We build liquid chromatographs. Our new autosampler needs a sample transport assembly that fetches a vial from the tray, holds it under the needle and puts it back.

1. We take 4,000 a year. Works cost, assembled and tested: at most €300.
2. Vials: 11.6 mm across by 32 high, and 22 by 38; up to 30 g full.
3. Vials stand in a field 270 mm wide along the unit, from 40 to 170 mm in front of the frame's front face. A 30 mm strip down its middle is the tray's handle. The field can shift along the unit to suit.
4. Lift a vial at least 45 mm.
5. Our 0.8 mm needle comes straight down into the cap while the vial is held on our seat. It may touch nothing but the cap.
6. Speed: 100 mm/s along the tray, 50 mm/s lifting.
7. Room: 350 mm long, 220 high and 260 deep when parked. Mass: at most 2.5 kg.
8. Mounting: two M4 screws from above, 260 mm apart, one 3 mm further back; the unit also stands on our deck.
9. Our instrument holds the supply and the motor drivers. It gives 24 V for motors and 5 V for sensors through one 64-way ribbon, 2.54 mm pitch.
10. Read the tray's code: two groups of three marks, 8.5 mm apart, the groups 80 mm apart.
11. If power fails, a raised vial must not sink.
12. Landing on a cap or running into the tray at full drive force must break nothing.
13. Laboratory air at 5 to 40 °C, with drips of methanol and acetonitrile. Life: 100,000 samples without new parts.
14. A technician must be able to take off the end that holds the vial without tools.
15. The maker should be a precision-mechanics firm with milling, turning, grinding, sheet metal, assembly and electronics in house, and regular suppliers of mouldings, castings, sintered and forged parts, springs, rubber, extrusions and plating.

## Design

**Reaching a field wider than the travel**

The field is 270 mm wide, but the unit may be only 350 mm long. A carriage stiff enough for a lift is about 110 mm long, so three straight axes would need 270 + 110 = 380 mm. I therefore let the hand swing on the end of a lift arm. The slide travels 184 mm, and the hand reaches 96.8 mm from its swing axis, which stands 96 mm in front of the frame. In the farthest row, 74 mm beyond that axis, the swing adds √(96.8² − 74²) = 62 mm each side, so the rows are at least 308 mm wide. Beside the axis a strip up to 10 mm wide stays out of reach; the tray's handle covers it. Folded back under the arm, the hand parks within the depth allowed.

**Screws for the slide and the lift**

A belt straight from a small stepper would be the cheapest slide. With 20 mN m on a 16-tooth pulley of 5.1 mm radius it pulls 3.9 N, and friction with acceleration already needs about 3.7 N. A 2:1 belt and a screw of 10 mm lead give 0.02 × 2 × 2π / 0.010 × 0.6 = 15 N.

The lift carries about 0.45 kg, or 4.4 N. A belt would let it fall. A screw of 5 mm lead, again behind 2:1, pushes 0.02 × 2 × 2π / 0.005 × 0.45 = 22.6 N. Unpowered and without friction, the load returns 4.4 × 5 / 2π / 2 = 1.8 mN m to the motor, less than the detent of about 5 mN m expected there. So no brake is needed.

The carriage runs on two 6 mm rods. At mid-span its 7.3 N bends the upper one by 7.3 × 300³ / (48 × 206,000 × 64) = 0.31 mm. The second rod's bush floats, so errors in spacing cannot jam it. Both lead nuts float 0.4 mm each way across their screws for the same reason.

**One motor, used four times**

The cost aim rules out four different geared motors. All axes use one 35 mm can stepper with one encoder, and moulded pulleys and gears make the ratios.

The swing needs about 0.07 N m: 0.04 for a brake, 0.02 against the finger motor and 0.01 to accelerate. A single belt stage of 16 to 30 teeth has no gear play and would need no brake, but it gives under 0.04 against the other 0.03, too little in reserve. Two gear stages behind it, 17 to 40 and 17 to 50, bring the ratio to 13 and the torque to 0.02 × 13 × 0.8 = 0.2 N m.

Gears bring play. With 0.06 mm in each mesh, the hand moves (0.06 + 0.06 × 17/40) × 96.8 / 15 = 0.55 mm, or 0.28 each way; with the bores I estimate 0.5. The brake holds the hand at one side of it: a wave washer presses a fixed steel plate on the acetal hub gear with 25 N. Two steel gear pins also locate the plate that carries the finger motor, so motor and swing axis line up.

**Holding a vial with the needle through the middle**

Two flat jaws centre a round vial only one way, and a drive between them would lie in the needle's path. I use three cranked fingers, each on a 20-tooth planet round a hollow 18-tooth sun. The needle passes a 4.1 mm tube in the sun, with (4.1 − 0.8) / 2 = 1.65 mm free all round.

With their soft caps stretched on, the fingers' circle runs from 5 to 23.5 mm, so it passes a 22 mm vial with 0.75 mm each side. The planets get 0.02 × 1.39 × 0.85 = 0.024 N m in all. At 11.6 mm this acts over 4.8 mm of closing per radian, which gives 5 N in all; the vial weighs 0.3 N.

A motor in the hand would need a cable through 290° of swing. It stands on the lift arm instead, on the swing axis, and drives a shaft through the hollow hub. The price is that the controller must turn it along with every swing.

The hand hangs on a quarter-turn bayonet. A sprung wedge takes up its play, and pressing a button frees it.

**When a finger lands on a cap**

At the lift's peak of 45 N, the two hub bearings, 8.5 mm apart, each see 45 × 96.8 / 8.5 = 512 N, or about 560 N if the outermost open finger lands, against a static rating of 830. The gripper's lid has a deep rib from hub to head; I estimate 77 MPa there, and the plastic breaks near 130.

A finger pushed sideways at its tip by the slide's peak of 30 N bends its crank with 30 × 25.6 = 770 N mm. The crank is the weakest section, 1.3 mm thick and about 4.6 wide: 770 / (4.6 × 1.3² / 6) = 590 MPa. Hardened 420 stainless yields only above 1,000 MPa; filled plastic would snap.

**Sheet, mouldings and steel at 4,000 a year**

A die-cast frame would need a large tool, machining and a coating against solvent. Laser-cut, folded stainless of 1.2 mm needs no tool of its own. Flanges overlap at the corners and take flush rivets; the long front edge gets a folded rail.

Carriage, arm housing and gripper shells have too many seats and posts for sheet or milling. They are moulded in PBT with 30% glass, which stands both solvents, and the bearing and bush seats of carriage and arm housing are bored afterwards. This asks for draft, even walls and filleted corners. Pulleys, sun and two of the swing's gears are acetal, and the planets are nylon; the swing's idler, with the most loaded teeth, is glass-filled nylon. The fingers are metal injection moulded, as crank and pins would be costly to mill. Silicone caps give them grip.

Rods, screws, rolling bearings, bronze bushes, belts, motors and encoders are standard goods, with ends machined where needed.

**Cables that roll**

One printed flex harness with 26 tracks lies on the frame's floor, rolls in a 145 mm loop beside the carriage, and crosses to the lift arm in a second loop. Round wires would need cable chains, with more parts and more room. The slide's loop hangs from a shoe with an 8 mm radius, so neither its tape nor a crease carries load. A 64-way connector board sits behind the rear wall. Reflection sensors give the tray code, three home positions and the gripper's presence.

**Building and servicing it**

The frame is riveted empty. Lift arm and gripper are built as one unit, the lift screw goes into it, and the arm goes into the carriage. This enters the frame from the front, the rods slide in through the end walls, and twist-lock holders close them. Motor, belt and harness follow. The slide, lift and swing motors move in slots to tension their belts. The gripper's belt has no tensioner; its centres are 0.15 mm short.

**Check against the brief**

1. Cost: not costed; this must be done before release. One motor type, untooled sheet and moulded gears serve it.
2. Vials: both sizes fit, but the large one has only 0.75 mm each side; picking it up, and grip on wet glass, are to be tested.
3. Field: met, 308 mm in the farthest row, with the unreachable strip inside the handle's.
4. Lift: met, 55 mm.
5. Needle: 1.65 mm free against about 0.5 of play; to be tested with arm sag included.
6. Speed: both screws need 20 motor turns a second; torque there to be tested.
7. Room: met at 315 × 194 × 233 mm over screw heads, rail and parked arm. Mass is estimated at 2.2 kg, to be weighed.
8. Mounting: screws met, 260 mm apart and one 3 mm back. The top plate has an M4 clinch nut at each place, as a screw in a clear hole would need a loose nut. The end plates' feet stand on the deck only if it ends behind the skirt, which hangs 20 mm lower: to be asked of the buyer.
9. Supply: met; 16 motor leads and 18 signals leave 30 ways for 5 V and ground, and no driver is on board.
10. Tray code: the places are met, with three windows in each of two housings; reading is to be tested.
11. Power failure: the lift's sums hold; to be tested hot and freshly oiled. Unpowered, the detent leaves the fingers about 5 × 5 / 20 = 1.25 N; if a wet vial slips at that, they need a spring.
12. Collisions: by the sums, hub bearings and fingers hold, and the swing motor slips at 49 MPa in the idler's teeth, of about 100; the gripper's two shells, the arm housing and the carriage are to be tested at peak force.
13. Solvents: PBT and acetal stand the drips. The nylon gears swell in methanol, and acetonitrile attacks the encoders' polycarbonate discs; both are covered, but must pass a drip test or change material. The two tray sensor housings are of black glass-filled PBT: ABS would stake more easily, but acetonitrile attacks it, and the carriage's beige would throw light back at the sensors. As PBT stakes less easily, their thin studs are to be tried before release. Life is to be tested, first on the rolling loops and the brake; fits and belts also at 5 and 40 °C.
14. Removal without tools: met, by button and quarter turn.
15. Maker: sheet, turning and boards suit its shops, mouldings and fingers its suppliers; the flex cables need a flex house too.

design.py (build123d, millimetres) builds the pieces and their assembly, and ends with product, the parts list, where each made piece names the folder of its shop programs. Its other words: bodies: what moves as one, the first standing still; joins: how the copies of a body hold; joints: a tree, each at 0 in the pose drawn; stops: copies that meet at the end of a range; couples: gears, screws, belts and cables; springs: their two ends; cables: drawn only; order: each copy with the way it comes from, and how far; show: about six seconds of the product at work; stands: false if it is held, hung or bolted down; mounted: what a wall, door or bench holds; part_of: the larger machine; yearly: how many are made in a year; spec: the ratings, loads, sizes and flows of such a product; drives: what moves each axis; tools: tool points with their payload. Part 1 of 4:

FILE: design.py
"""Sample transport of an HPLC autosampler: X slide, Z lift, swinging arm and three-finger gripper.

It lies on its back: x runs along the rods, y from the top plate down to the frame's floor, z forward.
The lift arm and the gripper have their own frames: origin on the theta axis in the arm plate's top,
x along the link, z up as installed.
"""
import math

from build123d import *


# ---- pose
CARRIAGE_X = -73  # the lift screw along the frame
LIFT_Y = 55  # the arm plate's top below the top plate
GRIPPER_HEADING = 167  # from the lift arm's direction; folded away behind the arm
X_RANGE, Z_RANGE, THETA_RANGE = [-4, 180], [-37, 18], [0, 290]

# ---- sheet, moulding and fits
SHEET, PLATE, BEND = 1.21, 1.52, 1.6  # 18 and 16 gauge stainless, inside radius
KNEE = BEND + SHEET  # outside radius of a bend
DRAFT, RIB_DRAFT = 1, 0.6
RIB_FILLET, BOSS_FILLET = 0.5, 0.4  # at the roots of ribs and small bosses; walls meet with half their thickness
TIGHT, PRESS, K5 = 0.04, 0.08, 0.004  # interference in a machined seat of filled plastic, in acetal or nylon as moulded, and of a bearing on its shaft
NUT_POST, NUT_FLOAT = 4.5, 0.4  # the posts that a lead nut floats on, and its play each way across its screw
STAKE_PLAY = 0.1  # of a stud in its hole, before it is staked
M3_CLEAR, CLINCH_M3, CLINCH_M4, RIVET_D, WASHER_T = 3.4, 4.2, 5.4, 5, 0.5
PILOT_LARGE, PILOT_SMALL = 2.5, 1.9  # for tapping screws 2.9 and 2.2 in glass-filled plastic
COUNTERSINK = 4.4  # at 90 degrees, for a tapping screw ISO 7050 ST2.2

# ---- frame
HALF = 155  # outer faces of the end plates
INSIDE = HALF - SHEET
BODY_HALF = 152  # rear wall and floor stop short of the end plates' bends
REAR, FRONT, FLOOR = 45, 110, 159  # rear wall's back, front edge, floor's inside
UNDER = FLOOR + SHEET
STEP_Y, STEP_Z = 53, 77  # the end plates are narrow above and behind this corner
WALL_TOP_X, WALL_STEP = (-114, 102), (138, 30)  # between these the rear wall reaches the top plate; its step beside the X motor
WALL_HOLE = (36, 8)
DRIVER_HOLE = 5  # to the carriage board's screws
SOCKET_WINDOW = (-61, -46, 33, 49)  # a finger reaches the carriage board's flex socket through it
FLEX_SLOTS = ((-118, -51), (122, BODY_HALF))  # where the flat cables leave
SKIRT_Z, SKIRT_Y, SKIRT_END = 112.6, 181, 139.5
SKIRT_NOTCHES = (-75, 79.5)
FLANGE_TOP = 119
FLANGE_TABS, FLANGE_TAB_W = (-115, -52.5, 11, 80), 9
FLANGE_SCREW = (139, 101.5)  # y, z
RAIL_X, RAIL_Y, RAIL_Z, RAIL_NOTCH = (-110, 152), -13, 102, (120, 124.5)
TOP_END = 141
WINDOW, TOP_HOLE, END_HOLE = (-33, 48, 50.5, 96), (-116, 75), (16.5, 103)
RIVETS = ((143, 81.5), (-140, 81.5), (-140, 95))  # x, z
MOUNTS = ((130.5, 86.5), (-129.5, 89.5))  # M4 into the host
TOP_SCREWS_X, TOP_SCREW_Y = (-100, -40, 84), 10
END_RIVET_X, END_RIVETS_Y, END_RIVET_Z = 146.5, (68, 140), 80
ROD_D, ROD_CHAMFER = 6, 0.4
UPPER_ROD, LOWER_ROD = (16.5, 91.5), (132, 65.5)  # y, z
HOLDER_TRIANGLE, HOLDER_HEAD, HOLDER_H, HOLDER_D, HOLDER_LUG_R = 10.4, 1.8, 4, 10.4, 7.5  # the head's circumradius and thickness; the socket's height and outside
HOLDER_CORNERS, HOLDER_TURN, HOLDER_PLAY = (180, 300, 60), 60, 0.05  # it locks by a sixth of a turn
HOLDER_PIP, HOLDER_RAMP = 0.2, 0.2  # the height of its pips, and of the 30 degree lead-in under its lugs
X_ROD_L = 2 * INSIDE - 0.4

# ---- tray sensors
TRAY_X, TRAY_PEG_Y, TRAY_PEG_D, TRAY_PEG_PITCH = (38.5, 118.5), 170, 2.6, 8
TRAY_HALF, TRAY_EAR, TRAY_DEPTH = 15, 6, 2.9
TRAY_EYE_Y, TRAY_EYE_PITCH = -14.5, 8.5  # from the pegs
TRAY_TOP, TRAY_BOTTOM = -19, 6
TRAY_BOARD_PEGS, TRAY_STUD = ((-11.5, -6.5), (11.5, -6.5)), (2, 3.2, 0.5)  # stud, its head, the head's height
TRAY_PEG = (TRAY_PEG_D - STAKE_PLAY, 3.4, 0.4)

# ---- boards
BOARD, THIN_BOARD = 1.6, 1.0
MAIN_BOARD_AT, MAIN_BOARD = (-86, 122), (112, 48)
MAIN_BOARD_HOLES = [(sx * 51, sy * 19) for sx in (-1, 1) for sy in (-1, 1)]
STANDOFF_L = 6
CARRIAGE_BOARD = (-16, 29, 25, 70)  # x and y limits on the carriage
CARRIAGE_BOARD_HOLES, CARRIAGE_TAIL = ((-11, 33.7), (7, 33.7)), (34.5, 45.5)
ARM_BOARD_Z, ARM_BOARD_NOTCH, ARM_BOARD_FINGER = -18, (-55.5, -44.5, 10.8), (-42, -11.7, 5.4)  # the notch passes a screw's boss; the finger's inner edge
ARM_BOARD_HOLES = ((-46, -3), (-106, 11))
TRAY_SOCKETS, TRAY_RUNS, TRAY_PLUG = (-104, -113), (100.5, 102), (-4.5, -14)  # along the connector board; the leads' z on the floor; on a tray board
Z_MOTOR_SOCKET, Z_ENCODER_SOCKET = (-12.3, 44), (-6, 61)  # on the carriage board
ENCODER_SOCKET = (-76, 11.5)  # its mouth, on the arm board
MOTOR_PADS = ((-98, 7), (-36, 10))  # x and z on the encoder flex, for the leads of the theta and the finger motor
MAIN_SOCKETS_IN, CARRIAGE_SOCKET = 2.6, 25  # the flex sockets' mouths: inside the connector board's edge, and along the carriage board
WIDE_PITCH, FINE_PITCH = (1, 3.6, 1.9, 1.3), (0.5, 4.6, 2, 1)  # sockets Molex 200528 and Hirose FH12: pitch, the housing's depth and height, and the flap before its mouth
ARM_TAIL = 8.5  # the width of a tail of 16 ways for Hirose FH12
TAIL_IN, SLOT_HEIGHT = 3, 1  # a tail's length past the mouth of its socket's housing, and its middle above the board
SOCKET_MOUTH = 2.7  # from a wire socket's middle
FLEX, FLEX_BEND = 0.3, 2  # thickness of the flex prints with their tape or stiffener, and the least radius of their middle: 6 thicknesses inside
# The X loop is 145 long, from the end of its tape on the floor to the guide's shoe, from which it hangs. It rolls at a radius of 9 or more,
# and stays 5.5 in front of the lower rod and 4 from the end plate.
LOOP_Z, LOOP_X, LOOP_Y = (74, 96), 34, 123  # its edges, where it leaves the floor, and where it leaves the guide
LOOP_BOW = (21, 17)

# ---- motor and encoder: origin in the mounting face, z toward the encoder
CAN_D, CAN_L, CAN_BACK, FLANGE_T, RING_PLAY = 35, 14, 3.4, 0.8, 0.1
EAR, EAR_R = 21, 4
SHAFT_D, SHAFT_L, SHAFT_FLAT, SHAFT_SHOULDER = 3, 12, 1, 5.5  # the flat lies 1 from the axis, and begins at the shoulder
MOTOR_BOSS_D = 10
SOCKET_ANGLE = 212  # the winding's socket, from the front ear
RING_D, RING_FOOT, RING_DECK, RING_TOP = 37.4, 11.5, 16, 17.5
ENCODER_R, ENCODER_LOBE, ENCODER_H, ENCODER_SCREWS = 15, 26, 18.3, 19.05
BASE_TOP, ENCODER_CLEAR = RING_TOP + 1.5, 2.4  # the encoder's base plate, and the holes of its screws
LATCH_HALF, LATCH_IN, BARB, BARB_TOP = 3.5, ENCODER_R - 1.1, 0.5, RING_TOP + 0.8  # the encoder's two latches
COVER_CATCHES, COVER_CATCH_HALF = (-55, 55), 4.5  # from the front ear
ENCODER_PINS = ("GND", None, "A", "+5V", "B")  # as on a HEDS-5500, from +y to -y
PLUG = (9, 13, 4)  # length, width, height
PLUG_Z, TONGUE = 28, (11, 4)  # the flex's width, and its length in the plug

# ---- belts and pulleys: GT2, tooth counts
BELT_PITCH, BELT_BACK, BELT_LAND, BELT_TOOTH = 2, 0.376, 0.254, 0.75
MOTOR_TEETH, SCREW_TEETH, THETA_TEETH, SUN_PULLEY_TEETH = 16, 32, 30, 20
X_BELT, Z_BELT, THETA_BELT, GRIP_BELT = 70, 77, 54, 115
WIDE_BELT, NARROW_BELT, MOTOR_FLANGE_D, SCREW_FLANGE_D = 6, 3, 13, 22.4
PULLEY_GAP, PULLEY_FACE, PULLEY_FLANGE = 4.5, 7.2, 1  # from the motor's face to the teeth; their length
GRIP_SLACK = 0.15  # the gripper's belt has no tensioner, so its centres lie short by their tolerance


def pitch_radius(teeth):
    return teeth * BELT_PITCH / (2 * math.pi)


def belt_centres(belt, one, other):
    """The distance at which a belt of so many teeth lies tight on two pulleys."""
    free = BELT_PITCH * (belt - (one + other) / 2)
    return (free + math.sqrt(free**2 - 8 * (pitch_radius(one) - pitch_radius(other)) ** 2)) / 4


# ---- X drive
SCREW_D, JOURNAL_D, JOURNAL_FLAT, CLIP_GROOVE, CLIP_T = 6.35, 4, 1.5, 3.2, 0.6
THREAD_DEPTH, SCREW_NECK = 0.65, (5, 1.2)  # the neck at each shoulder lies under the thread's root, so that the nut screws on
X_SCREW, X_LEAD, X_STARTS = (11.5, 63.5), 10, 5  # y, z
BLOCK_X = (-68.5, 136.5)  # each block's outer pair of screws
BLOCK_SCREWS = [(x, y) for x in (0, -20.5) for y in (-10, 10)]
BLOCK_FACE, BLOCK_BACK, BLOCK_HALF, BLOCK_H = 3, -3.3, 13.5, 18.7
BLOCK_AXIS = X_SCREW[0] - SHEET
BLOCK_SIDE_SCREWS = ((-9.3, 14.8), (9.3, 14.8))
X_BEARING, Z_BEARING, HUB_BEARING = (4, 13, 5, 6.9), (4, 9, 4, 5.6), (10, 19, 5, 12.9)  # bore, outside, width, inner ring
X_PLATE = BLOCK_X[1] + BLOCK_FACE
X_MOTOR_Y, X_MOTOR_TURN, X_MOTOR_SLIDE = 21, 21, 5  # the motor slides so far each way along y, which moves its belt's centres by 2
X_MOTOR_Z = X_SCREW[1] - math.sqrt(belt_centres(X_BELT, MOTOR_TEETH, SCREW_TEETH) ** 2 - (X_MOTOR_Y - X_SCREW[0]) ** 2)
X_NUT_X, X_NUT_L, X_NUT_R, X_NUT_SCREWS, X_NUT_FOOT = 19.5, 13, 4.9, 8.3, (17, 20)  # on the carriage
X_NUT_POSTS = (X_NUT_FOOT[0] - NUT_FLOAT, X_NUT_FOOT[1] + NUT_FLOAT)  # their ends and their shoulders

# ---- carriage: x from the lift screw, y and z as the frame's
SPLIT = UPPER_ROD[1]  # parting plane; the lift screw and its rods lie in it
SIDE_X, SIDE_T, WING_X, WING_T, RIB_X = 34, 3, -72, 2.5, (-33.4, -30.8)
WING_KNEE, WING_FOOT, CARRIAGE_FILLET = 68, 135, 1.4
SHELF, LOW_SHELF = (31.2, 35.5), (149, 153.3)
CARRIAGE_REAR, CARRIAGE_FRONT, LOW_SHELF_REAR = 52, 100, 81
BOSS_D, BUSH_D, BUSH_L = 13, 9, 4
RETAINER_D, RETAINER_T, BUSH_DEPTH = 10, 0.3, 1.3  # the toothed ring in front of a bush; from the boss's face to the bush
SEAT_DEPTH, ROD_PASS = BUSH_DEPTH + BUSH_L, ROD_D + 1.4
X_BOSSES, BOSS_POCKETS = ((-71, -59), (27.5, 36)), ((-68.5, -61.5), (27, 31))
LOW_BOSS_D, LOW_BOSS_X, FLOAT, FLOAT_W = 14, 38, 0.8, BUSH_D + 0.04  # a floating bush's free play along its slot, and the slot's width
Z_ROD_X, Z_LEAD, Z_STARTS = 23.5, 5, 2
Z_ROD_L, Z_ROD_SEATS = LOW_SHELF[1] - SHELF[0], (ROD_D + 0.02, ROD_D - 0.03)  # a rod slips through the upper shelf, and is pressed into the lower
ROD_GROOVE, ROD_CLIP_T = (5, 0.8), 0.7  # for the E-clip that stops it on the lower shelf
ROD_GROOVE_AT = (LOW_SHELF[0] - SHELF[1]) / 2 - ROD_CLIP_T  # its upper flank, from the rod's middle
Z_SEATS = (SHELF[1] - 1, LOW_SHELF[0] + 1)  # the bearings' shoulders
Z_END_PLAY = 0.4  # the lift screw hangs in its upper bearing, and slides so far each way in the lower
Z_MOTOR_Y, Z_MOTOR_Z, Z_MOTOR_TURN = 33, 68, 8
Z_MOTOR_PASS = MOTOR_FLANGE_D + 0.8  # the shelf's hole passes the motor's pulley
Z_MOTOR_X = -math.sqrt(belt_centres(Z_BELT, MOTOR_TEETH, SCREW_TEETH) ** 2 - (SPLIT - Z_MOTOR_Z) ** 2)
Z_EARS = [(Z_MOTOR_X + s * EAR * math.cos(math.radians(Z_MOTOR_TURN)), Z_MOTOR_Z - s * EAR * math.sin(math.radians(Z_MOTOR_TURN))) for s in (1, -1)]
VISOR, VISOR_H = (-15, 11.5, 103.2, 105.2), 10.7  # x and z limits; it covers the lift's pulley
GUIDE_T, GUIDE_GAP, HOOK_T = 1.7, 0.7, 1.4
GUIDE_FACE = SIDE_X + GUIDE_T
GUIDE = (26, 152, CARRIAGE_REAR - BOARD, 103)  # y and z limits
GUARD = (8, 45, 103.4, 122)
GUIDE_PEGS, GUIDE_STUD = ((56, 58), (112, 58), (145, 77)), (3, 4.6, 0.7)
# hooks over the flex: the tongue's limits, then its root's
HOOKS = (((60, 77, 68, 73), (60, 77, 66.4, 68)), ((86, 104, 88, 94.5), (86, 104, 94.5, 96.1)),
         ((40, 46.5, 57, 66), (46.5, 48.1, 57, 66)), ((32, 40, 82, 92), (30.4, 32, 82, 92)))
SHOE = (LOOP_Y - 6, LOOP_Y + 4.5, LOOP_Z[0] - 0.5, LOOP_Z[1] + 1)  # the lowest hook spans the whole flex, so that the X loop puts no load on the tape
SHOE_GAP, SHOE_T, SHOE_R, SHOE_ROOT = FLEX + 0.1, 2, 8, 1.6  # its lower edge is a former of this radius

# ---- lift arm
THETA_AT, ARM_LEAN = (117, -20), 8.5  # the theta axis from the lift screw: forward, sideways
IN_ARM = (Pos(*THETA_AT) * Rot(0, 0, -ARM_LEAN)).inverse()  # the slider's frame in the arm's
ARM_HALF, ARM_DEPTH, ARM_WALL, TIP_R = 19.3, 23.5, 2, 6
ARM_FLOOR, ARM_FILLET = ARM_WALL - ARM_DEPTH, ARM_WALL / 2
EAR_ANGLE = -20
EAR_AT = (EAR * math.cos(math.radians(EAR_ANGLE)), EAR * math.sin(math.radians(EAR_ANGLE)))
ARM_FLANGE, ARM_FLANGE_DEPTH, DRAIN = (-97.5, -1.5), 14, (2, 4.2)
ARM_PLATE_REAR = 10.5  # in front of the lift screw
ARM_SCREWS, ARM_BOSS_D = ((-20, -14.5), (-86, -14.5), (-50, 14.5)), 6
BOSS_CORE = (3.6, 10.8, 4.2)  # diameter, and depth under screws and pins
SIGHT_HOLE = (-38, -12)  # in the plate, over the theta belt
FLEX_NOTCH = (ENCODER_SOCKET[0] - ARM_TAIL / 2 - 0.5, ENCODER_SOCKET[0] + ARM_TAIL / 2 + 0.5, 2.7)  # in the housing's rim, for the encoder flex: limits and depth
ARM_EYE, EYE_D, EYE_FLARE = (-32, 10), 9, 1.5  # the gripper sensor's window, flared so that its wall throws no light back
SLIDER_L, SLIDER_WEB, ROD_TUBE_D, NUT_TUBE_D, SLIDER_BORE = 52, 2.5, 13.4, 14, 7.7
Z_NUT_D, Z_NUT_L, Z_NUT_FLANGE, Z_NUT_SCREWS, Z_NUT_BOSS = 9.4, 10, 2, 10, 5.6
Z_NUT_POSTS = -SLIDER_L - Z_NUT_FLANGE - 0.1  # their ends
FLAG_Y, FLAG_L, FLAG_H = -12, 35.5, 10  # the fin that the Z home sensor sees
POST, POST_H, POST_TOP, POST_WALL = (13, 21.5, -23.3, -12.8), 25, (-20.3, -16.3), 1.6  # in the slider's frame
POST_TAB, POST_HOLE = (-20.3, -16.3), 19
ARCH, ARCH_LANDING = (12.5, 27), POST_H - 3  # the lift flex's edges, in front of the lift screw; where its loop leaves the post
ARCH_FOOT = LIFT_Y - sum(Z_RANGE) / 2 - ARCH_LANDING  # where it leaves the guard: level with its other end at half stroke. The loop is then 59.5 long, rolls at a radius of 10, and stays 3.6 under the top plate
ARM_SOCKET = (sum(ARCH) / 2, POST[3] + 4.7)  # its mouth, under the arm board, in the slider's frame and square to it
ARM_SOCKET_WINDOW, ARM_BOARD_RELIEF = (12, 27.5, -16, -1), (25.5, -10.5)  # in the floor, for a finger; the corner of the board's notch for the flex

# ---- theta train
THETA_MODULE, PINION, WHEEL, HUB_WHEEL, THETA_BACKLASH = 0.6, 17, 40, 50, 0.06
IDLER_Y, PIN_D, PIN_L, PIN_SEAT, IDLER_HUB_D = 1.5, 3, 18, 2.97, 4.7
DOWEL_HOLE, MOTOR_PILOT = PIN_D + 0.03, MOTOR_BOSS_D + 0.03  # in the arm plate: the gear pins are its dowels, and it centres the finger motor
RUNNING, GEAR_BORE = 0.15, PIN_D + 0.03  # play of a moulded bore on its pin; the reamed bore of a theta gear
IDLER_AT = (-math.sqrt((THETA_MODULE * (PINION + HUB_WHEEL) / 2) ** 2 - IDLER_Y**2), IDLER_Y)
PULLEY_GEAR_AT = (IDLER_AT[0] - math.sqrt((THETA_MODULE * (PINION + WHEEL) / 2) ** 2 - IDLER_Y**2), 0)
GEAR_PINS = [IDLER_AT, PULLEY_GEAR_AT]
THETA_MOTOR_X = PULLEY_GEAR_AT[0] - belt_centres(THETA_BELT, MOTOR_TEETH, THETA_TEETH)
GEAR_TOP, GEAR_FOOT, WHEEL_Z, HUB_WHEEL_Z = -1.8, -12.3, (-6.2, -3.5), (-12.1, -6.6)
THETA_PULLEY_Z, THETA_FLANGE_D = (-9.9, -6.5), 21.4  # the belt's track, between the pulley gear's flange below and the motor pulley's above
IDLER_POCKET = (1, 2.8, 9.5)  # depth, inner and outer radius; the gate lies in it
PULLEY_GEAR_POCKET = (1.5, 3.4, 7)  # the web that it leaves, inner and outer radius; the gate lies in it
THETA_SLIDE = 4  # the theta motor goes in so much nearer, where its belt is slack
BELT_GUIDE = (-50, 1.8, 7.1, 9.5)  # two ribs hold the slack belt open: place, thickness, and how far their ledges and their uprights stand from the middle
TOWER_D, HUB_SEATS = 23.4, (-23, -14.5)  # the lower faces of the two bearings
HUB_SPACER_D, BEARINGS_TOP = 14, HUB_SEATS[1] + HUB_BEARING[2]
DRAG_WASHER, DRAG_PLATE = (15.3, 18.6, 0.25, 1), (13, 19, 0.46)  # bore, outside, thickness; the wave washer's working height
DRAG_TAB_R, DRAG_TAB_W, DRAG_TAB_L, DRAG_BEND, DRAG_TURN = 10.7, 3, 3.3, 0.5, 90  # the plate's two tabs, which point across the arm
DRAG_LAND_D = 18.4  # the hub gear's face that rubs on the plate
HUB_WEB, HUB_BOSS_TOP, HUB_CUP_R = BEARINGS_TOP + DRAG_WASHER[3] + DRAG_PLATE[2], -4, 12.1  # the hub gear is a cup over the tower
HOME_R, HOME_ANGLE, HOME_PIN, HOME_PIN_END = 14.1, -33, (2.5, 6), -14.3  # the pin that the theta home sensor sees, from 1 mm
TOWER_TOP, PIN_TOP, PIN_FOOT = BEARINGS_TOP + 0.7, GEAR_FOOT - 0.1, -0.1 - PIN_L
HUB_D, HUB_BORE, HUB_FLAT, HUB_TOP, HUB_COLLAR_D, HUB_FLANGE_D = 8, 5.4, 3.5, -2.2, 12.6, 23
HUB_FLATS = (0, 90)  # square to each other, so that the hub gear goes on one way round only
CIRCLIP_GROOVE, CIRCLIP_T = 7.6, 0.8
PILOT_D, LUG_D, LUG_T, BAYONET_PLAY = 14, 21, 2, 0.12  # the bayonet
LUG_FLANKS = (5, -3.5)  # its lugs lie off centre, so they pass the lid one way round only
WEDGE, WEDGE_FROM, WEDGE_RUN_OUT = 20, 5.5, 6.35  # the slope of the front lug's flank, where it begins, and the diameter that it runs out in
SLEEVE_D, SLEEVE_Z, SLEEVE_BORE = 4.6, (-28.5, -3), SHAFT_D + 0.03  # the finger shaft's thick part

# ---- gripper
REACH = belt_centres(GRIP_BELT, MOTOR_TEETH, SUN_PULLEY_TEETH) - GRIP_SLACK  # 97, from theta to the needle
LID_TOP, LID_IN, SEAM = -25, -27, -27.5
LID_RIB = (12, 13.8, -34.4)  # inside, outside and lower edge
HUB_FLANGE_Z = (LID_TOP + BAYONET_PLAY, HUB_SEATS[0] - 0.3)
BLADE_IN, BLADE_END, HEAD_IN, HEAD_END = -34.9, -36.3, -37.6, -39  # the floors of the blade and of the deeper head
GRIPPER_FLOOR = BLADE_IN - BLADE_END  # as thick under the head
ROOT_R, NECK_R, HEAD_R, LID_HEAD_R, HEAD_X, GRIPPER_WALL = 15.5, 16.3, 18.2, 17.2, 75, 1.5
ROOT_SCREW_X, HEAD_SCREW_R, HEAD_SCREW_ANGLES = 18, 13.6, (0, 120, 240)  # one screw by the hub and three between the planets
SCREW_SEAT, BOSS_SEAT, BOSS_RIM, LID_BOSS_D = 2, 3.7, 4.5, 4.5  # from the body's underside; the lid's bosses stand in sockets of the body's
# The boss at the tip is the dowel. The one by the hub lies in a slot along the arm, and only clocks the body; the other two stand free
DOWEL_PLAY, BOSS_PLAY, LENGTH_PLAY = 0.08, 0.5, 0.3  # across a close and a free socket; each way along the slot, as the two mouldings differ by up to 0.2 there
BLADE_FILLET, HEAD_FILLET = GRIPPER_WALL / 2, 0.5  # inside corners: the head's is smaller, to pass the fingers' cranks
RIB_LEAD_IN = 0.4  # on the body's rim and the lever's head, which lie against the roots of the lid's rib
GRIP_MODULE, SUN, PLANET, GRIP_BACKLASH = 0.5, 18, 20, 0.12
PLANET_R, PLANET_ANGLES, PLANET_Z = GRIP_MODULE * (SUN + PLANET) / 2, (180, -60, 60), (-30.8, -27.8)
GRIP_PULLEY_Z, GRIP_FLANGE_Z, KEEPER_D, KEEPER_Z = (-34.6, -31), -35.4, 20, (-31.5, -30.7)  # the keeper is the drive pulley's flange
GRIP_BELT_Z = (GRIP_PULLEY_Z[0] + KEEPER_Z[0]) / 2
TUBE_D, SPIGOT_D, NEEDLE_D, JOURNAL_PULLEY, THRUST_Z = 5.6, 5, 4.1, 5.4, PLANET_Z[1] + 0.35  # the lid's thrust faces over sun and planets
CRANK, CRANK_Z, FINGER_SWING = 4.8, (-37.5, -36.2), 155
FINGER_D, FINGER_TIP_D, FINGER_END, STUB_D = 3.5, 3, -62.5, 2
CAP_D, CAP_L, CAP_END, CAP_STRETCH = 4.3, 6, 0.8, 0.3
BUTTON = (26, 37, -6, 6)
LEVER_PIVOT, LEVER_TILT, LEVER_Z, LEVER_T, LEVER_HALF, TRUNNION_D = 73, 1.28, LID_IN - LUG_T, 1.1, 8.5, 3  # the button's lever
LEVER_NOSE, LEVER_HEAD, LEVER_PLAY = 1.5, (11, 15), 0.2  # its head lies between the lid's ribs; its nose reaches under the bayonet's slot
BUTTON_X = (BUTTON[0] + BUTTON[1]) / 2
SPRING_D, SPRING_WIRE, SPRING_FREE, SPRING_L = 6.4, 0.55, 10, LEVER_Z - BLADE_IN

CUT = Mode.SUBTRACT


# ---------------------------------------------------------------- sketch and feature helpers
def at_x(x):
    """A sketch plane across x: it draws y and z, and extrudes toward +x."""
    return Plane.YZ.offset(x)


def at_y(y):
    """A sketch plane across y: it draws x and z, and extrudes toward -y."""
    return Plane.XZ.offset(-y)


def at_z(z):
    return Plane.XY.offset(z)


def polar(r, angle, centre=(0, 0)):
    return centre[0] + r * math.cos(math.radians(angle)), centre[1] + r * math.sin(math.radians(angle))


def patch(u0, u1, v0, v1, r=0, mode=Mode.ADD):
    """A rectangle between limits."""
    with Locations(((u0 + u1) / 2, (v0 + v1) / 2)):
        if r:
            RectangleRounded(abs(u1 - u0), abs(v1 - v0), r, mode=mode)
        else:
            Rectangle(abs(u1 - u0), abs(v1 - v0), mode=mode)


def discs(places, d, mode=Mode.ADD):
    with Locations(*places):
        Circle(d / 2, mode=mode)


def outline(*corners, mode=Mode.ADD):
    """A polygon; a corner with a third number is rounded by it."""
    face = Face(Wire.make_polygon([c[:2] for c in corners]))
    for c in corners:
        if len(c) > 2:
            face = face.fillet_2d(c[2], [face.vertices().sort_by_distance(c[:2])[0]])
    add(face if face.normal_at().Z > 0 else -face, mode=mode)


def wrap(*circles, mode=Mode.ADD):
    """The outline of a band drawn tight round circles (x, y, r), given anticlockwise."""
    runs = []
    for a, b in zip(circles, circles[1:] + circles[:1]):
        turn = math.degrees(math.atan2(b[1] - a[1], b[0] - a[0]) - math.acos((a[2] - b[2]) / math.dist(a[:2], b[:2])))
        runs.append((turn, polar(a[2], turn, a), polar(b[2], turn, b)))
    edges = []
    for c, before, after in zip(circles, runs[-1:] + runs, runs):
        middle = polar(c[2], before[0] + (after[0] - before[0]) % 360 / 2, c)
        edges += [Edge.make_three_point_arc(before[2], middle, after[1]), Edge.make_line(*after[1:])]
    add(Face(Wire(edges)), mode=mode)


def d_shape(d, flat, mode=Mode.ADD, angles=(0,)):
    """A round with a flat on +x, or at each of the angles."""
    face = Face(Wire.make_circle(d / 2))
    for angle in angles:
        face &= Rot(0, 0, angle) * Pos(flat - d, 0) * Face.make_rect(2 * d, 2 * d)
    add(face, mode=mode)


def spokes(angles, *corners, mode=Mode.ADD):
    """One outline, drawn on +x, turned to each of the angles."""
    for angle in angles:
        outline(*[(*polar(y, angle + 90, polar(x, angle)), *r) for x, y, *r in corners], mode=mode)


def pins(plane, places, d, length, draft=0, mode=Mode.ADD):
    """Round bosses or holes from a plane; draft narrows them away from it."""
    end = d / 2 - abs(length) * math.tan(math.radians(draft))
    for place in places:
        seat = Plane(plane.from_local_coords(place), plane.x_dir, plane.z_dir * math.copysign(1, length))
        add(Solid.make_cone(d / 2, end, abs(length), seat) if draft else Solid.make_cylinder(d / 2, abs(length), seat), mode=mode)


def bosses(plane, places, d, length, draft, root, mode=Mode.ADD):
    """As pins, with a fillet at each root."""
    with BuildPart(mode=Mode.PRIVATE) as boss:
        way = math.copysign(1, length)
        pins(Plane.XY, [(0, 0)], d + 4 * root, -way)
        pins(Plane.XY, [(0, 0)], d, length, draft)
        fillet(boss.edges().filter_by(GeomType.CIRCLE).filter_by_position(Axis.Z, 0, 0).sort_by(SortBy.RADIUS)[0], root)
        split(bisect_by=Plane.XY, keep=Keep.TOP if way > 0 else Keep.BOTTOM)
    add([plane.location * Pos(*place) * boss.part for place in places], mode=mode)


def edges_at(builder, *points):
    """The edge that passes nearest to each point."""
    return [builder.edges().sort_by(lambda edge: edge.distance_to(point))[0] for point in points]


def lead_in(plane, places, d, depth=0.4):
    """A chamfer at the mouths of holes that run from a plane the way of depth."""
    pins(plane, places, d + 2 * abs(depth), depth, 45, CUT)


def oblong(plane, place, d, play, depth, draft=0):
    """A hole from a plane, drawn out by play each way along the plane's x; draft narrows it."""
    with BuildSketch(plane) as hole:
        with Locations(place):
            SlotOverall(d + 2 * play, d) if play else Circle(d / 2)
    extrude(hole.sketch, amount=depth, taper=draft, mode=CUT)


def journal(plane, places, d, length, chamfer=0.3):
    """Round ends from a plane, with a lead-in at their tips."""
    tip = math.copysign(chamfer, length)
    pins(plane, places, d, length - tip)
    pins(plane.offset(length - tip), places, d, tip, 45)


def studs(plane, places, stud, way, staked):
    """The ends of studs beyond a plane: the heads as heat-staked, or the same plastic as moulded."""
    d, head, high = stud
    pins(plane, places, *((head, way * high) if staked else (d, way * high * (head / d) ** 2)))


def bush_seat(face, way, floating, stock):
    """At a plane's origin: the retainer's counterbore, then the bush's seat, or its slot along the plane's x. stock: a side, for machining."""
    mouth, centre = face.offset(way * BUSH_DEPTH), [(0, 0)]
    pins(face, centre, RETAINER_D, way * BUSH_DEPTH, mode=CUT)
    lead_in(face, centre, RETAINER_D, way * 0.3)
    if floating:
        with BuildSketch(mouth) as slot:
            SlotCenterToCenter(FLOAT, FLOAT_W - 2 * stock)
        extrude(slot.sketch, amount=way * (BUSH_L + 0.1), mode=CUT)
    else:
        pins(mouth, centre, BUSH_D - TIGHT - 2 * stock, way * BUSH_L, mode=CUT)
        lead_in(mouth, centre, BUSH_D - TIGHT, way * 0.3)


def turned(*profile, mode=Mode.ADD):
    """A profile of (radius, z) revolved about z."""
    revolve(Face(Wire.make_polygon([(r, 0, z) for r, z in profile])), Axis.Z, mode=mode)


def fold(start, end, one, other, t=SHEET, inside=BEND):
    """A right-angle bend along an outer corner; its legs leave that corner along one and other."""
    start, run, one, other = Vector(start), Vector(end) - Vector(start), Vector(one), Vector(other)
    centre = start + (one + other) * (inside + t)
    arcs = [Edge.make_three_point_arc(centre - one * r, centre - (one + other).normalized() * r, centre - other * r) for r in (inside, inside + t)]
    section = Face(Wire([*arcs, *(Edge.make_line(arcs[0] @ k, arcs[1] @ k) for k in (0, 1))]))
    extrude(section, amount=run.length, dir=run.normalized())


def between(first, last, gaps):
    """What is left of a stretch between gaps."""
    ends = [first, *(v for gap in sorted(gaps) for v in gap), last]
    return [(a, b) for a, b in zip(ends[::2], ends[1::2]) if b > a]


def gear(module, teeth, backlash):
    """Involute teeth of 20 degrees, the first on +x."""
    pitch = module * teeth / 2
    base, tip, root = pitch * math.cos(math.radians(20)), pitch + module, pitch - 1.25 * module
    involute = lambda r: math.tan(math.acos(min(base / r, 1))) - math.acos(min(base / r, 1))
    half = lambda r: math.degrees((math.pi * module - backlash) / (4 * pitch) + involute(pitch) - involute(r))
    low, step, edges = max(base, root + 0.35 * module), 360 / teeth, []
    for turn in (k * step for k in range(teeth)):
        rise, fall = ([polar(r, turn + side * half(r)) for r in (low, (low + tip) / 2, tip)] for side in (-1, 1))
        gap = [fall[0], polar(root, turn + step / 2), polar(low, turn + step - half(low))]
        edges += [Edge.make_three_point_arc(*rise), Edge.make_line(rise[2], fall[2]), Edge.make_three_point_arc(*fall[::-1]), Edge.make_three_point_arc(*gap)]
    add(Face(Wire(edges)))


def meshed(teeth, turn, toward, other):
    """How the other gear is turned, if it lies toward that angle from one that is turned so."""
    return toward + 180 + 180 / other + (toward - turn) * teeth / other


def pulley(teeth):
    """GT2 teeth: round grooves in the rim."""
    r, step, edges = pitch_radius(teeth) - BELT_LAND, 360 / teeth, []
    half = math.degrees(0.65 / r)
    for turn in (k * step for k in range(teeth)):
        edges.append(Edge.make_three_point_arc(polar(r, turn - half), polar(r - BELT_TOOTH, turn), polar(r, turn + half)))
        edges.append(Edge.make_three_point_arc(polar(r, turn + half), polar(r, turn + step / 2), polar(r, turn + step - half)))
    add(Face(Wire(edges)))


X, Y, Z = Vector(1, 0, 0), Vector(0, 1, 0), Vector(0, 0, 1)
TRAY_GAPS = [(x - TRAY_HALF - 0.7, x + TRAY_HALF + TRAY_EAR + 1) for x in TRAY_X]
TAB_GAPS = [(x - FLANGE_TAB_W / 2 - 0.3, x + FLANGE_TAB_W / 2 + 0.3) for x in FLANGE_TABS]


# ---------------------------------------------------------------- frame
def make_main_frame():
    """Rear wall, floor and skirt in one sheet."""
    with BuildPart() as frame:
        with BuildSketch(at_z(REAR)):
            (left, right), (x, y) = WALL_TOP_X, WALL_STEP
            outline((-BODY_HALF, UNDER - KNEE), (-BODY_HALF, STEP_Y, 1), (left, STEP_Y, 3), (left, 3.5, 1), (right, 3.5, 1), (right, y, 3), (x, y, 1), (x, STEP_Y, 1),
                    (BODY_HALF, STEP_Y, 1), (BODY_HALF, UNDER - KNEE))
            discs([WALL_HOLE], 2, CUT)
            discs([(CARRIAGE_X + x, y) for x, y in CARRIAGE_BOARD_HOLES], DRIVER_HOLE, CUT)
            patch(*SOCKET_WINDOW, 3, CUT)
            for slot in FLEX_SLOTS:
                patch(*slot, FLOOR - 7, UNDER, mode=CUT)
            discs([(x, TOP_SCREW_Y) for x in TOP_SCREWS_X], CLINCH_M3, CUT)
            discs([(s * END_RIVET_X, y) for s in (-1, 1) for y in END_RIVETS_Y], RIVET_D, CUT)
            discs([(MAIN_BOARD_AT[0] + x, MAIN_BOARD_AT[1] + y) for x, y in MAIN_BOARD_HOLES], CLINCH_M3, CUT)
        extrude(amount=SHEET)
        with BuildSketch(at_y(UNDER)):
            patch(-BODY_HALF, BODY_HALF, REAR + KNEE, SKIRT_Z - KNEE)
            for slot in FLEX_SLOTS:
                patch(*slot, REAR, REAR + KNEE + 1, mode=CUT)
            for gap in TRAY_GAPS:
                patch(*gap, FRONT - 7.5, SKIRT_Z, mode=CUT)
            for gap in TAB_GAPS:
                patch(*gap, FRONT - SHEET - 0.2, SKIRT_Z, mode=CUT)
            discs([(s * END_RIVET_X, END_RIVET_Z) for s in (-1, 1)], RIVET_D, CUT)
        extrude(amount=SHEET)
        for a, b in between(-BODY_HALF, BODY_HALF, FLEX_SLOTS):
            fold((a, UNDER, REAR), (b, UNDER, REAR), -Y, Z)
        with BuildSketch(at_z(SKIRT_Z - SHEET)):
            outline((-BODY_HALF, FLOOR + KNEE), (SKIRT_END - KNEE, FLOOR + KNEE), (SKIRT_END - KNEE, SKIRT_Y), (-BODY_HALF, SKIRT_Y, 2))
            for x in SKIRT_NOTCHES:
                outline((x - 10, SKIRT_Y + 1), (x - 3, SKIRT_Y - 5, 3), (x - 2.5, SKIRT_Y - 9, 1), (x + 2.5, SKIRT_Y - 9, 1), (x + 3, SKIRT_Y - 5, 3), (x + 10, SKIRT_Y + 1), mode=CUT)
            discs([(x + s * TRAY_PEG_PITCH / 2, TRAY_PEG_Y) for x in TRAY_X for s in (-1, 1)], TRAY_PEG_D, CUT)
        extrude(amount=SHEET)
        for a, b in between(-BODY_HALF, SKIRT_END, TRAY_GAPS + TAB_GAPS):
            fold((a, FLOOR, SKIRT_Z), (b, FLOOR, SKIRT_Z), -Z, Y)
        with BuildSketch(at_x(SKIRT_END - SHEET)):  # foot at the skirt's end
            outline((FLOOR + KNEE, SKIRT_Z - KNEE), (FLOOR + KNEE, SKIRT_Z - 12), (SKIRT_Y, SKIRT_Z - 12, 3), (SKIRT_Y, SKIRT_Z - KNEE))
        extrude(amount=SHEET)
        fold((SKIRT_END, FLOOR + KNEE, SKIRT_Z), (SKIRT_END, SKIRT_Y, SKIRT_Z), -X, -Z)
    return frame.part


def make_top_plate():
    """With the window, the keyholes of the bearing blocks, and the rail along its front."""
    back, left, right = REAR - SHEET, WALL_TOP_X[0], WALL_TOP_X[1] - 2
    with BuildPart() as plate:
        with BuildSketch(at_y(SHEET)):
            outline((left, back + KNEE), (right, back + KNEE), (right, back + KNEE + 1), (right + 1.6, back + KNEE + 1), (right + 1.6, REAR), (TOP_END, REAR, 1),
                    (TOP_END, STEP_Z), (BODY_HALF, STEP_Z), (BODY_HALF, FRONT - KNEE), (RAIL_X[0], FRONT - KNEE), (RAIL_X[0], FRONT - KNEE - 1, 0.7),
                    (RAIL_X[0] - 1.6, FRONT - KNEE - 1, 0.7), (RAIL_X[0] - 1.6, FRONT), (-148, FRONT, 1), (-148, STEP_Z), (-137, STEP_Z), (-137, 67, 1), (left, 67))
            patch(*WINDOW, 3, CUT)
            patch(-143, -133, 103.5, 107, 1, CUT)
            discs([TOP_HOLE], 2, CUT)
            for x, z in BLOCK_PLACES:
                discs([(x - 6.5, z)], 6, CUT)
                wrap((x - 6.5, z, 1.6), (x, z, 1.6), mode=CUT)
            discs(RIVETS, RIVET_D, CUT)
            discs(MOUNTS, CLINCH_M4, CUT)
        extrude(amount=SHEET)
        with BuildSketch(at_z(back)):  # rear flange
            outline((left, KNEE), (right, KNEE), (right, 17, 2), (left, 17, 2))
            discs([(x, TOP_SCREW_Y) for x in TOP_SCREWS_X], M3_CLEAR, CUT)
        extrude(amount=SHEET)
        fold((left, 0, back), (right, 0, back), Z, Y)
        fold((RAIL_X[0], SHEET, FRONT), (BODY_HALF, SHEET, FRONT), -Z, -Y)
        with BuildSketch(at_z(FRONT - SHEET)):
            patch(RAIL_X[0], BODY_HALF, SHEET - KNEE, RAIL_Y + KNEE)
            patch(*RAIL_NOTCH, RAIL_Y, RAIL_Y + KNEE + 2, mode=CUT)
        extrude(amount=SHEET)
        for a, b in between(RAIL_X[0], BODY_HALF, [RAIL_NOTCH]):
            fold((a, RAIL_Y, FRONT), (b, RAIL_Y, FRONT), Y, -Z)
            with BuildSketch(at_y(RAIL_Y + SHEET)):
                outline((a, FRONT - KNEE), (a, RAIL_Z, 1), (b, RAIL_Z, 1), (b, FRONT - KNEE))
            extrude(amount=SHEET)
    return plate.part


BLOCK_PLACES = [(at + side * x, X_SCREW[1] + y) for at, side in zip(BLOCK_X, (-1, 1)) for x, y in BLOCK_SCREWS]


def end_plate(side, tab, tab_front):
    """An end wall with its top tab, rear flange and foot, drawn as the one at +x."""
    back, foot, lap = REAR - SHEET, UNDER + SHEET, HALF - 14
    with BuildPart() as plate:
        with BuildSketch(at_x(INSIDE)):
            outline((KNEE - SHEET, STEP_Z), (STEP_Y, STEP_Z, 1), (STEP_Y, back + KNEE), (foot - KNEE, back + KNEE), (foot - KNEE, FRONT), (KNEE - SHEET, FRONT))
            with Locations(UPPER_ROD, LOWER_ROD):  # keyholes of the rod holders
                Circle(HOLDER_D / 2 + HOLDER_PLAY, mode=CUT)
                spokes(HOLDER_CORNERS, (4, -1.9), (HOLDER_LUG_R + 0.2, -1.25, 0.4), (HOLDER_LUG_R + 0.2, 1.25, 0.4), (4, 1.9), mode=CUT)
            discs([FLANGE_SCREW], M3_CLEAR, CUT)
            discs([END_HOLE], 3, CUT)
        extrude(amount=SHEET)
        fold((HALF, -SHEET, STEP_Z), (HALF, -SHEET, tab_front), -X, Y)
        with BuildSketch(at_y(0)):
            outline((HALF - KNEE, STEP_Z), (HALF - KNEE, tab_front), *tab)
            discs([(abs(x), z) for x, z in RIVETS if x * side > 0], RIVET_D, CUT)
            discs([(abs(x), z) for x, z in MOUNTS if x * side > 0], 4.5, CUT)
        extrude(amount=SHEET)
        fold((HALF, STEP_Y, back), (HALF, FLOOR - 9, back), -X, Z)
        with BuildSketch(at_z(back)):
            outline((HALF - KNEE, STEP_Y), (HALF - KNEE, FLOOR - 9), (lap, FLOOR - 9, 2), (lap, STEP_Y, 2))
            discs([(END_RIVET_X, y) for y in END_RIVETS_Y], RIVET_D, CUT)
        extrude(amount=SHEET)
        fold((HALF, foot, REAR + 6), (HALF, foot, FRONT), -X, -Y)
        with BuildSketch(at_y(foot)):
            outline((HALF - KNEE, REAR + 6), (HALF - KNEE, FRONT), (lap, FRONT, 2), (lap, REAR + 6, 2))
            discs([(END_RIVET_X, END_RIVET_Z)], RIVET_D, CUT)
        extrude(amount=SHEET)
        if side < 0:
            mirror(about=Plane.YZ, mode=Mode.REPLACE)
    return plate.part


def make_motor_end_plate():
    return end_plate(1, [(120, FRONT - 3.2, 1), (120, STEP_Z, 1)], FRONT - 3.2)


def make_far_end_plate():
    return end_plate(-1, [(149, FRONT), (143, FRONT - 7, 1), (119, FRONT - 7, 1), (119, STEP_Z, 1)], FRONT)


def make_front_flange():
    """Closes the flex's trough; its tabs stand in the floor, its ears are screwed to the end plates."""
    y, z = FLANGE_SCREW
    with BuildPart() as flange:
        with BuildSketch(at_z(FRONT - SHEET)):
            patch(KNEE - INSIDE, INSIDE - KNEE, FLANGE_TOP, FLOOR)
            for gap in TRAY_GAPS:
                patch(*gap, TRAY_PEG_Y + TRAY_TOP - 0.7, FLOOR, mode=CUT)
            for x in FLANGE_TABS:
                patch(x - FLANGE_TAB_W / 2, x + FLANGE_TAB_W / 2, FLOOR, FLOOR + 3.5)
        extrude(amount=SHEET)
        for side in (-1, 1):
            fold((side * INSIDE, FLANGE_TOP, FRONT), (side * INSIDE, FLOOR - 2, FRONT), X * -side, -Z)
            with BuildSketch(at_x(side * INSIDE)):
                outline((FLANGE_TOP, FRONT - KNEE), (FLANGE_TOP, z - 6, 2), (FLOOR - 2, z - 6, 2), (FLOOR - 2, FRONT - KNEE))
                discs([FLANGE_SCREW], CLINCH_M3, CUT)
            extrude(amount=-side * SHEET)
    return flange.part


X_EARS = [polar(s * EAR, X_MOTOR_TURN, (X_MOTOR_Y, X_MOTOR_Z)) for s in (-1, 1)]
X_PLATE_SCREWS = [(SHEET + z, X_SCREW[1] + y) for y, z in BLOCK_SIDE_SCREWS]


def make_x_motor_plate():
    """The motor slides in its slots to tension the belt, and the wide one passes its pulley; the plate also shuts the bearing in. Its own screws lie flush, under the screw's pulley."""
    with BuildPart() as plate:
        with BuildSketch(at_x(0)):
            outline((-8, 0, 1.5), (50, 0, 4), (50, 38, 3), (21.5, 46, 3), (21.5, STEP_Z - 0.4, 2), (1.5, STEP_Z - 0.4, 1), (1.5, 26, 3), (-8, 20, 2))
            for y, z in X_EARS:
                wrap(*[(y + s * X_MOTOR_SLIDE, z, M3_CLEAR / 2) for s in (-1, 1)], mode=CUT)
            wrap(*[(X_MOTOR_Y + s * (X_MOTOR_SLIDE + 1.5), X_MOTOR_Z, MOTOR_FLANGE_D / 2 + 0.4) for s in (-1, 1)], mode=CUT)
            discs([(44, 7)], 5, CUT)
            discs([X_SCREW], 9.5, CUT)
            discs(X_PLATE_SCREWS, 2.5, CUT)
        extrude(amount=PLATE)
        pins(at_x(PLATE), X_PLATE_SCREWS, COUNTERSINK, -PLATE, 45, CUT)
    return plate.part


def make_x_rod():
    with BuildPart() as rod:
        Cylinder(ROD_D / 2, X_ROD_L)
        chamfer(rod.edges().filter_by(GeomType.CIRCLE), ROD_CHAMFER)
    return rod.part


def make_z_rod():
    with BuildPart() as rod:
        Cylinder(ROD_D / 2, Z_ROD_L)
        chamfer(rod.edges().filter_by(GeomType.CIRCLE), ROD_CHAMFER)
        r, width = ROD_GROOVE[0] / 2, ROD_GROOVE[1]
        turned((r, ROD_GROOVE_AT), (ROD_D, ROD_GROOVE_AT), (ROD_D, ROD_GROOVE_AT + width), (r, ROD_GROOVE_AT + width), mode=CUT)
    return rod.part


HOLDER_SEAT = -SHEET - HOLDER_PLAY  # the underside of its head


def make_rod_holder():
    """Socket for a rod's end (+z). It passes the end plate from outside; turned, its lugs ride up their ramps behind the sheet, and three pips drop into the keyhole."""
    centre, outer = [(0, 0)], HOLDER_SEAT - HOLDER_HEAD
    with BuildPart() as holder:
        with BuildSketch(at_z(HOLDER_SEAT)):
            outline(*[(*polar(HOLDER_TRIANGLE, a), 1) for a in HOLDER_CORNERS])
        extrude(amount=-HOLDER_HEAD)
        pins(at_z(HOLDER_SEAT), centre, HOLDER_D - 0.02, -HOLDER_SEAT)
        pins(Plane.XY, centre, HOLDER_D - 0.02, HOLDER_H, 3)
        with BuildSketch(at_z(HOLDER_PLAY + HOLDER_RAMP)) as lugs:
            spokes([a + HOLDER_TURN for a in HOLDER_CORNERS], (4, -1.6), (HOLDER_LUG_R, -1.05, 0.4), (HOLDER_LUG_R, 1.05, 0.4), (4, 1.6))
        extrude(amount=2 - HOLDER_RAMP)
        extrude(lugs.sketch, amount=-HOLDER_RAMP, taper=60)
        pins(at_z(HOLDER_SEAT), [polar(6.5, a) for a in HOLDER_CORNERS], 2.2, HOLDER_PIP, 55)
        with BuildSketch(at_z(outer)):
            spokes(HOLDER_CORNERS, (1, 0, 0.4), (2.7, -3, 0.4), (7.8, 0, 0.4), (2.7, 3, 0.4))
        extrude(amount=0.9, mode=CUT)
        pins(at_z(HOLDER_H), centre, ROD_D - PRESS, -HOLDER_H - 0.2, mode=CUT)
        lead_in(at_z(HOLDER_H), centre, ROD_D - PRESS, -0.5)
    return holder.part

def bearing_block(stock):
    """Hangs under the top plate (z = 0); x points to the screw's end. stock: a side, in the seat that is bored."""
    bore, outside, width, _ = X_BEARING
    with BuildPart() as block:
        with BuildSketch():
            patch(BLOCK_SCREWS[-1][0] - 3.5, BLOCK_FACE, -BLOCK_HALF, BLOCK_HALF, 1)
        extrude(amount=2.5)
        with BuildSketch():
            patch(BLOCK_BACK, BLOCK_FACE + 2, -BLOCK_HALF, BLOCK_HALF, 1)
        extrude(amount=BLOCK_H, taper=RIB_DRAFT)
        split(bisect_by=at_x(BLOCK_FACE), keep=Keep.BOTTOM)
        pins(Plane.XY, BLOCK_SCREWS[2:], 6.4, 10.5, DRAFT)
        pins(Plane.XY, BLOCK_SCREWS, PILOT_LARGE, 9.3, RIB_DRAFT, CUT)
        with BuildSketch():
            for side in (-1, 1):
                patch(BLOCK_BACK + 1.6, BLOCK_FACE - 1.6, side * 3.8, side * 7.4, 0.6)
        extrude(amount=3, mode=CUT)
        face = at_x(BLOCK_FACE)
        pins(face, [(0, BLOCK_AXIS)], outside - TIGHT - 2 * stock, -width, mode=CUT)
        lead_in(face, [(0, BLOCK_AXIS)], outside - TIGHT, -0.4)
        pins(face, [(0, BLOCK_AXIS)], outside - 2.4, BLOCK_BACK - BLOCK_FACE, mode=CUT)
        pins(face, BLOCK_SIDE_SCREWS, PILOT_SMALL, BLOCK_BACK - BLOCK_FACE, mode=CUT)
    return block.part


def make_bearing_block():
    return bearing_block(0)


def tray_housing(staked):
    """Lies behind the skirt (z = 0); three windows look at the tray's code. Two studs are heat-staked over the skirt, and two over its board."""
    lip = FLOOR + KNEE - TRAY_PEG_Y - 0.2
    eyes = [(k * TRAY_EYE_PITCH, TRAY_EYE_Y) for k in (-1, 0, 1)]
    with BuildPart() as housing:
        with BuildSketch():
            patch(-TRAY_HALF, TRAY_HALF, TRAY_TOP, TRAY_BOTTOM, 0.8)
            patch(0, TRAY_HALF + TRAY_EAR - 2, TRAY_TOP + 2.5, lip, 0.8)
        extrude(amount=-TRAY_DEPTH)
        with BuildSketch():
            patch(-TRAY_HALF, TRAY_HALF, TRAY_TOP, lip, 0.8)
        extrude(amount=SHEET)
        with BuildSketch(at_z(-1.3)):  # room for the board's parts
            patch(1.3 - TRAY_HALF, TRAY_HALF - 1.3, lip + 4.5, TRAY_BOTTOM - 1.3, 0.8)
            patch(-8.5, 8.5, lip + 0.5, 0, 0.8)
        extrude(amount=-TRAY_DEPTH, mode=CUT)
        with BuildSketch(at_z(-0.2)):
            patch(1.3 - TRAY_HALF, TRAY_HALF - 1.3, TRAY_TOP + 1.3, lip - 1.3, 0.8)
        extrude(amount=-TRAY_DEPTH, mode=CUT)
        with BuildSketch(at_z(-0.2)):
            with Locations(*eyes):
                RectangleRounded(3.6, 3, 0.5)
        extrude(amount=2, mode=CUT)
        pegs, behind = [(s * TRAY_PEG_PITCH / 2, 0) for s in (-1, 1)], at_z(-TRAY_DEPTH - THIN_BOARD)
        pins(Plane.XY, pegs, TRAY_PEG[0], SHEET)
        studs(at_z(SHEET), pegs, TRAY_PEG, 1, staked)
        pins(behind, TRAY_BOARD_PEGS, TRAY_STUD[0], THIN_BOARD)
        studs(behind, TRAY_BOARD_PEGS, TRAY_STUD, -1, staked)
    return housing.part


def make_sensor_housing():
    return tray_housing(True)


# ---------------------------------------------------------------- carriage
def wall(x0, x1, y0, y1, rear, front):
    """A wall of the carriage, drafted both ways from the parting plane."""
    for depth in (rear - SPLIT, front - SPLIT):
        with BuildSketch(at_z(SPLIT)) as section:
            patch(x0, x1, y0, y1)
        if depth:
            extrude(section.sketch, amount=depth, taper=RIB_DRAFT)


def motor_footprint():
    """The recess in which the Z motor's flange lies."""
    wrap((*Z_EARS[0], EAR_R + 1), (Z_MOTOR_X, Z_MOTOR_Z, CAN_D / 2 + 0.7), (*Z_EARS[1], EAR_R + 1), (Z_MOTOR_X, Z_MOTOR_Z, CAN_D / 2 + 0.7))


WING = ((WING_X, SHELF[0]), (RIB_X[0] + 1, SHELF[0]), (RIB_X[0] + 1, WING_FOOT), (WING_X, WING_KNEE))
X_NUT_PLACES = [(X_NUT_X, X_SCREW[1] + s * X_NUT_SCREWS) for s in (-1, 1)]


X_SEATS = (Plane((X_BOSSES[0][0], *UPPER_ROD), Y, -X), Plane((X_BOSSES[1][1], *UPPER_ROD), Y, X), Plane((LOW_BOSS_X, *LOWER_ROD), Y, X))  # the last one floats


def carriage_body(stock):
    """Side wall, two shelves and a wing. The outer faces of the side wall and the shelves are formed by slides, and are flat. stock: a side, in the seats that are machined."""
    top, bottom, lift = at_y(SHELF[0]), at_y(LOW_SHELF[1]), [(0, SPLIT)]
    with BuildPart() as carriage:
        wall(SIDE_X - SIDE_T, SIDE_X + 2, SHELF[0] - 2, LOW_SHELF[1] + 2, CARRIAGE_REAR, CARRIAGE_FRONT)
        wall(WING_X, SIDE_X + 2, SHELF[0] - 2, SHELF[1], CARRIAGE_REAR, SPLIT + WING_T)
        wall(RIB_X[0], SIDE_X + 2, SHELF[0] - 2, SHELF[1], SPLIT, CARRIAGE_FRONT)
        wall(RIB_X[0], SIDE_X + 2, LOW_SHELF[0], LOW_SHELF[1] + 2, LOW_SHELF_REAR, CARRIAGE_FRONT)
        wall(*RIB_X, SHELF[0] - 2, LOW_SHELF[1] + 2, SPLIT - 8, CARRIAGE_FRONT)
        wall(VISOR[0], VISOR[1], SHELF[0] - 2, SHELF[0] + 2.4, SPLIT, VISOR[3])
        wall(Z_NUT_SCREWS, Z_NUT_SCREWS + 2.5, SHELF[0], SHELF[1] + 2, SPLIT - 3, SPLIT + 3)  # the lift's upper stop
        wall(WING_X, WING_X + WING_T, SHELF[0] - 2, WING_KNEE, SPLIT - 9, SPLIT)
        with BuildSketch(at_z(SPLIT)):
            outline(*WING)
        extrude(amount=WING_T)
        pins(at_z(SPLIT), CARRIAGE_BOARD_HOLES, 5.6, CARRIAGE_REAR - SPLIT, RIB_DRAFT)
        split(bisect_by=at_x(SIDE_X), keep=Keep.BOTTOM)
        split(bisect_by=top, keep=Keep.BOTTOM)
        split(bisect_by=bottom, keep=Keep.TOP)
        # fillets round the lift's opening, behind the wing and in front of it
        middle, walls = (SHELF[1] + WING_KNEE) / 2, (WING_X + WING_T, RIB_X[0])
        fillet(edges_at(carriage, *((x, y, SPLIT + z) for x in (RIB_X[1], SIDE_X - SIDE_T) for y in (SHELF[1], LOW_SHELF[0]) for z in (-4, 4))), CARRIAGE_FILLET)
        fillet(edges_at(carriage, (sum(walls) / 2, SHELF[1], SPLIT), *((x, y, z) for x in walls for y, z in ((middle, SPLIT), (SHELF[1], SPLIT - 4)))), CARRIAGE_FILLET)
        fillet(edges_at(carriage, (RIB_X[0], middle, SPLIT + WING_T)), CARRIAGE_FILLET)
        with BuildPart() as edging:  # rim behind the wing's edge
            inner = ((WING_X + WING_T - 0.5, WING_KNEE - 2), (RIB_X[0] + 1, WING_FOOT - 5))
            with BuildSketch(at_z(SPLIT)):
                outline(*WING)
            extrude(amount=WING_T)
            with BuildSketch(at_z(SPLIT)):
                outline(WING[3], *inner, WING[2])
            extrude(amount=-3)
            fillet(edges_at(edging, (*(sum(ends) / 2 for ends in zip(*inner)), SPLIT)), WING_T / 2)
        with BuildSketch(top):
            patch(VISOR[0] + 0.2, VISOR[1] - 0.2, *VISOR[2:])
        extrude(amount=VISOR_H, taper=RIB_DRAFT)
        # bosses of the X bushes, on pedestals that are cored from the front
        for (a, b), pocket, way in zip(X_BOSSES, BOSS_POCKETS, (1, -1)):
            mouth, back = at_x(a if way > 0 else b), SPLIT - BOSS_D / 2
            with BuildSketch(at_x(a)):
                discs([UPPER_ROD], BOSS_D)
                outline((UPPER_ROD[0], back), (SHELF[0], back - 0.2), (SHELF[0], SPLIT + WING_T), (UPPER_ROD[0], SPLIT + WING_T))
            extrude(amount=min(b, SIDE_X) - a)
            pins(at_x(a), [UPPER_ROD], BOSS_D, b - a)
            with BuildSketch(at_z(back + 3)):
                patch(*pocket, UPPER_ROD[0] + BOSS_D / 2 + 0.2, SHELF[0])
            extrude(amount=BOSS_D, taper=-RIB_DRAFT, mode=CUT)
            pins(mouth, [UPPER_ROD], ROD_PASS, way * (b - a), mode=CUT)
            with BuildSketch(at_z(SPLIT - BOSS_D)):  # draft on the inner face
                inner, high = b if way > 0 else a, UPPER_ROD[0] - BOSS_D / 2
                outline((inner, SHELF[0]), (inner, high), (inner - way * (SHELF[0] - high) * math.tan(math.radians(RIB_DRAFT)), high))
            extrude(amount=2 * BOSS_D, mode=CUT)
        pins(at_x(SIDE_X), [LOWER_ROD], LOW_BOSS_D, LOW_BOSS_X - SIDE_X, DRAFT)
        pins(at_x(LOW_BOSS_X), [LOWER_ROD], ROD_PASS, SIDE_X - SIDE_T - LOW_BOSS_X, mode=CUT)
        for seat in X_SEATS:
            bush_seat(seat, -1, seat is X_SEATS[2], stock)
        pins(at_x(SIDE_X), GUIDE_PEGS, GUIDE_STUD[0] + STAKE_PLAY, -SIDE_T - 0.5, mode=CUT)
        # posts of the X nut, and the seat of the Z motor
        pins(top, X_NUT_PLACES, 6, SHELF[0] - X_NUT_POSTS[1], DRAFT)
        pins(at_y(X_NUT_POSTS[1]), X_NUT_PLACES, NUT_POST, X_NUT_POSTS[1] - X_NUT_POSTS[0], RIB_DRAFT)
        pins(at_y(X_NUT_POSTS[0]), X_NUT_PLACES, PILOT_SMALL, -14, RIB_DRAFT, CUT)
        with BuildSketch(at_y(Z_MOTOR_Y)):
            motor_footprint()
        extrude(amount=-3.5, mode=CUT)
        pins(at_y(Z_MOTOR_Y), Z_EARS, M3_CLEAR, Z_MOTOR_Y - SHELF[0], mode=CUT)
        pins(at_y(Z_MOTOR_Y), [(Z_MOTOR_X, Z_MOTOR_Z)], Z_MOTOR_PASS, 3, mode=CUT)
        pins(at_z(CARRIAGE_REAR), CARRIAGE_BOARD_HOLES, PILOT_SMALL, 7, RIB_DRAFT, CUT)
        # the lift screw enters by slots from the front; its bearings and the rods come from outside
        for face, seat, rod, way in zip((top, bottom), (Z_SEATS[0] - SHELF[0], LOW_SHELF[1] - Z_SEATS[1]), Z_ROD_SEATS, (-1, 1)):
            pins(face, [(s * Z_ROD_X, SPLIT) for s in (-1, 1)], rod - 2 * stock, way * 5, mode=CUT)
            pins(face, lift, Z_BEARING[1] - TIGHT - 2 * stock, way * seat, mode=CUT)
            lead_in(face, lift, Z_BEARING[1] - TIGHT, way * 0.4)
            lead_in(face, [(s * Z_ROD_X, SPLIT) for s in (-1, 1)], rod, way * 0.4)
            with BuildSketch(face):
                lift_slot()
            extrude(amount=way * 5, mode=CUT)
        with BuildSketch(top):
            lift_slot()
        extrude(amount=VISOR_H, taper=-RIB_DRAFT, mode=CUT)
    return carriage.part


def make_carriage():
    return carriage_body(0)


def lift_slot():
    discs([(0, SPLIT)], Z_BEARING[1] - 1.8)
    patch(-2.85, 2.85, SPLIT, VISOR[3] + 1)
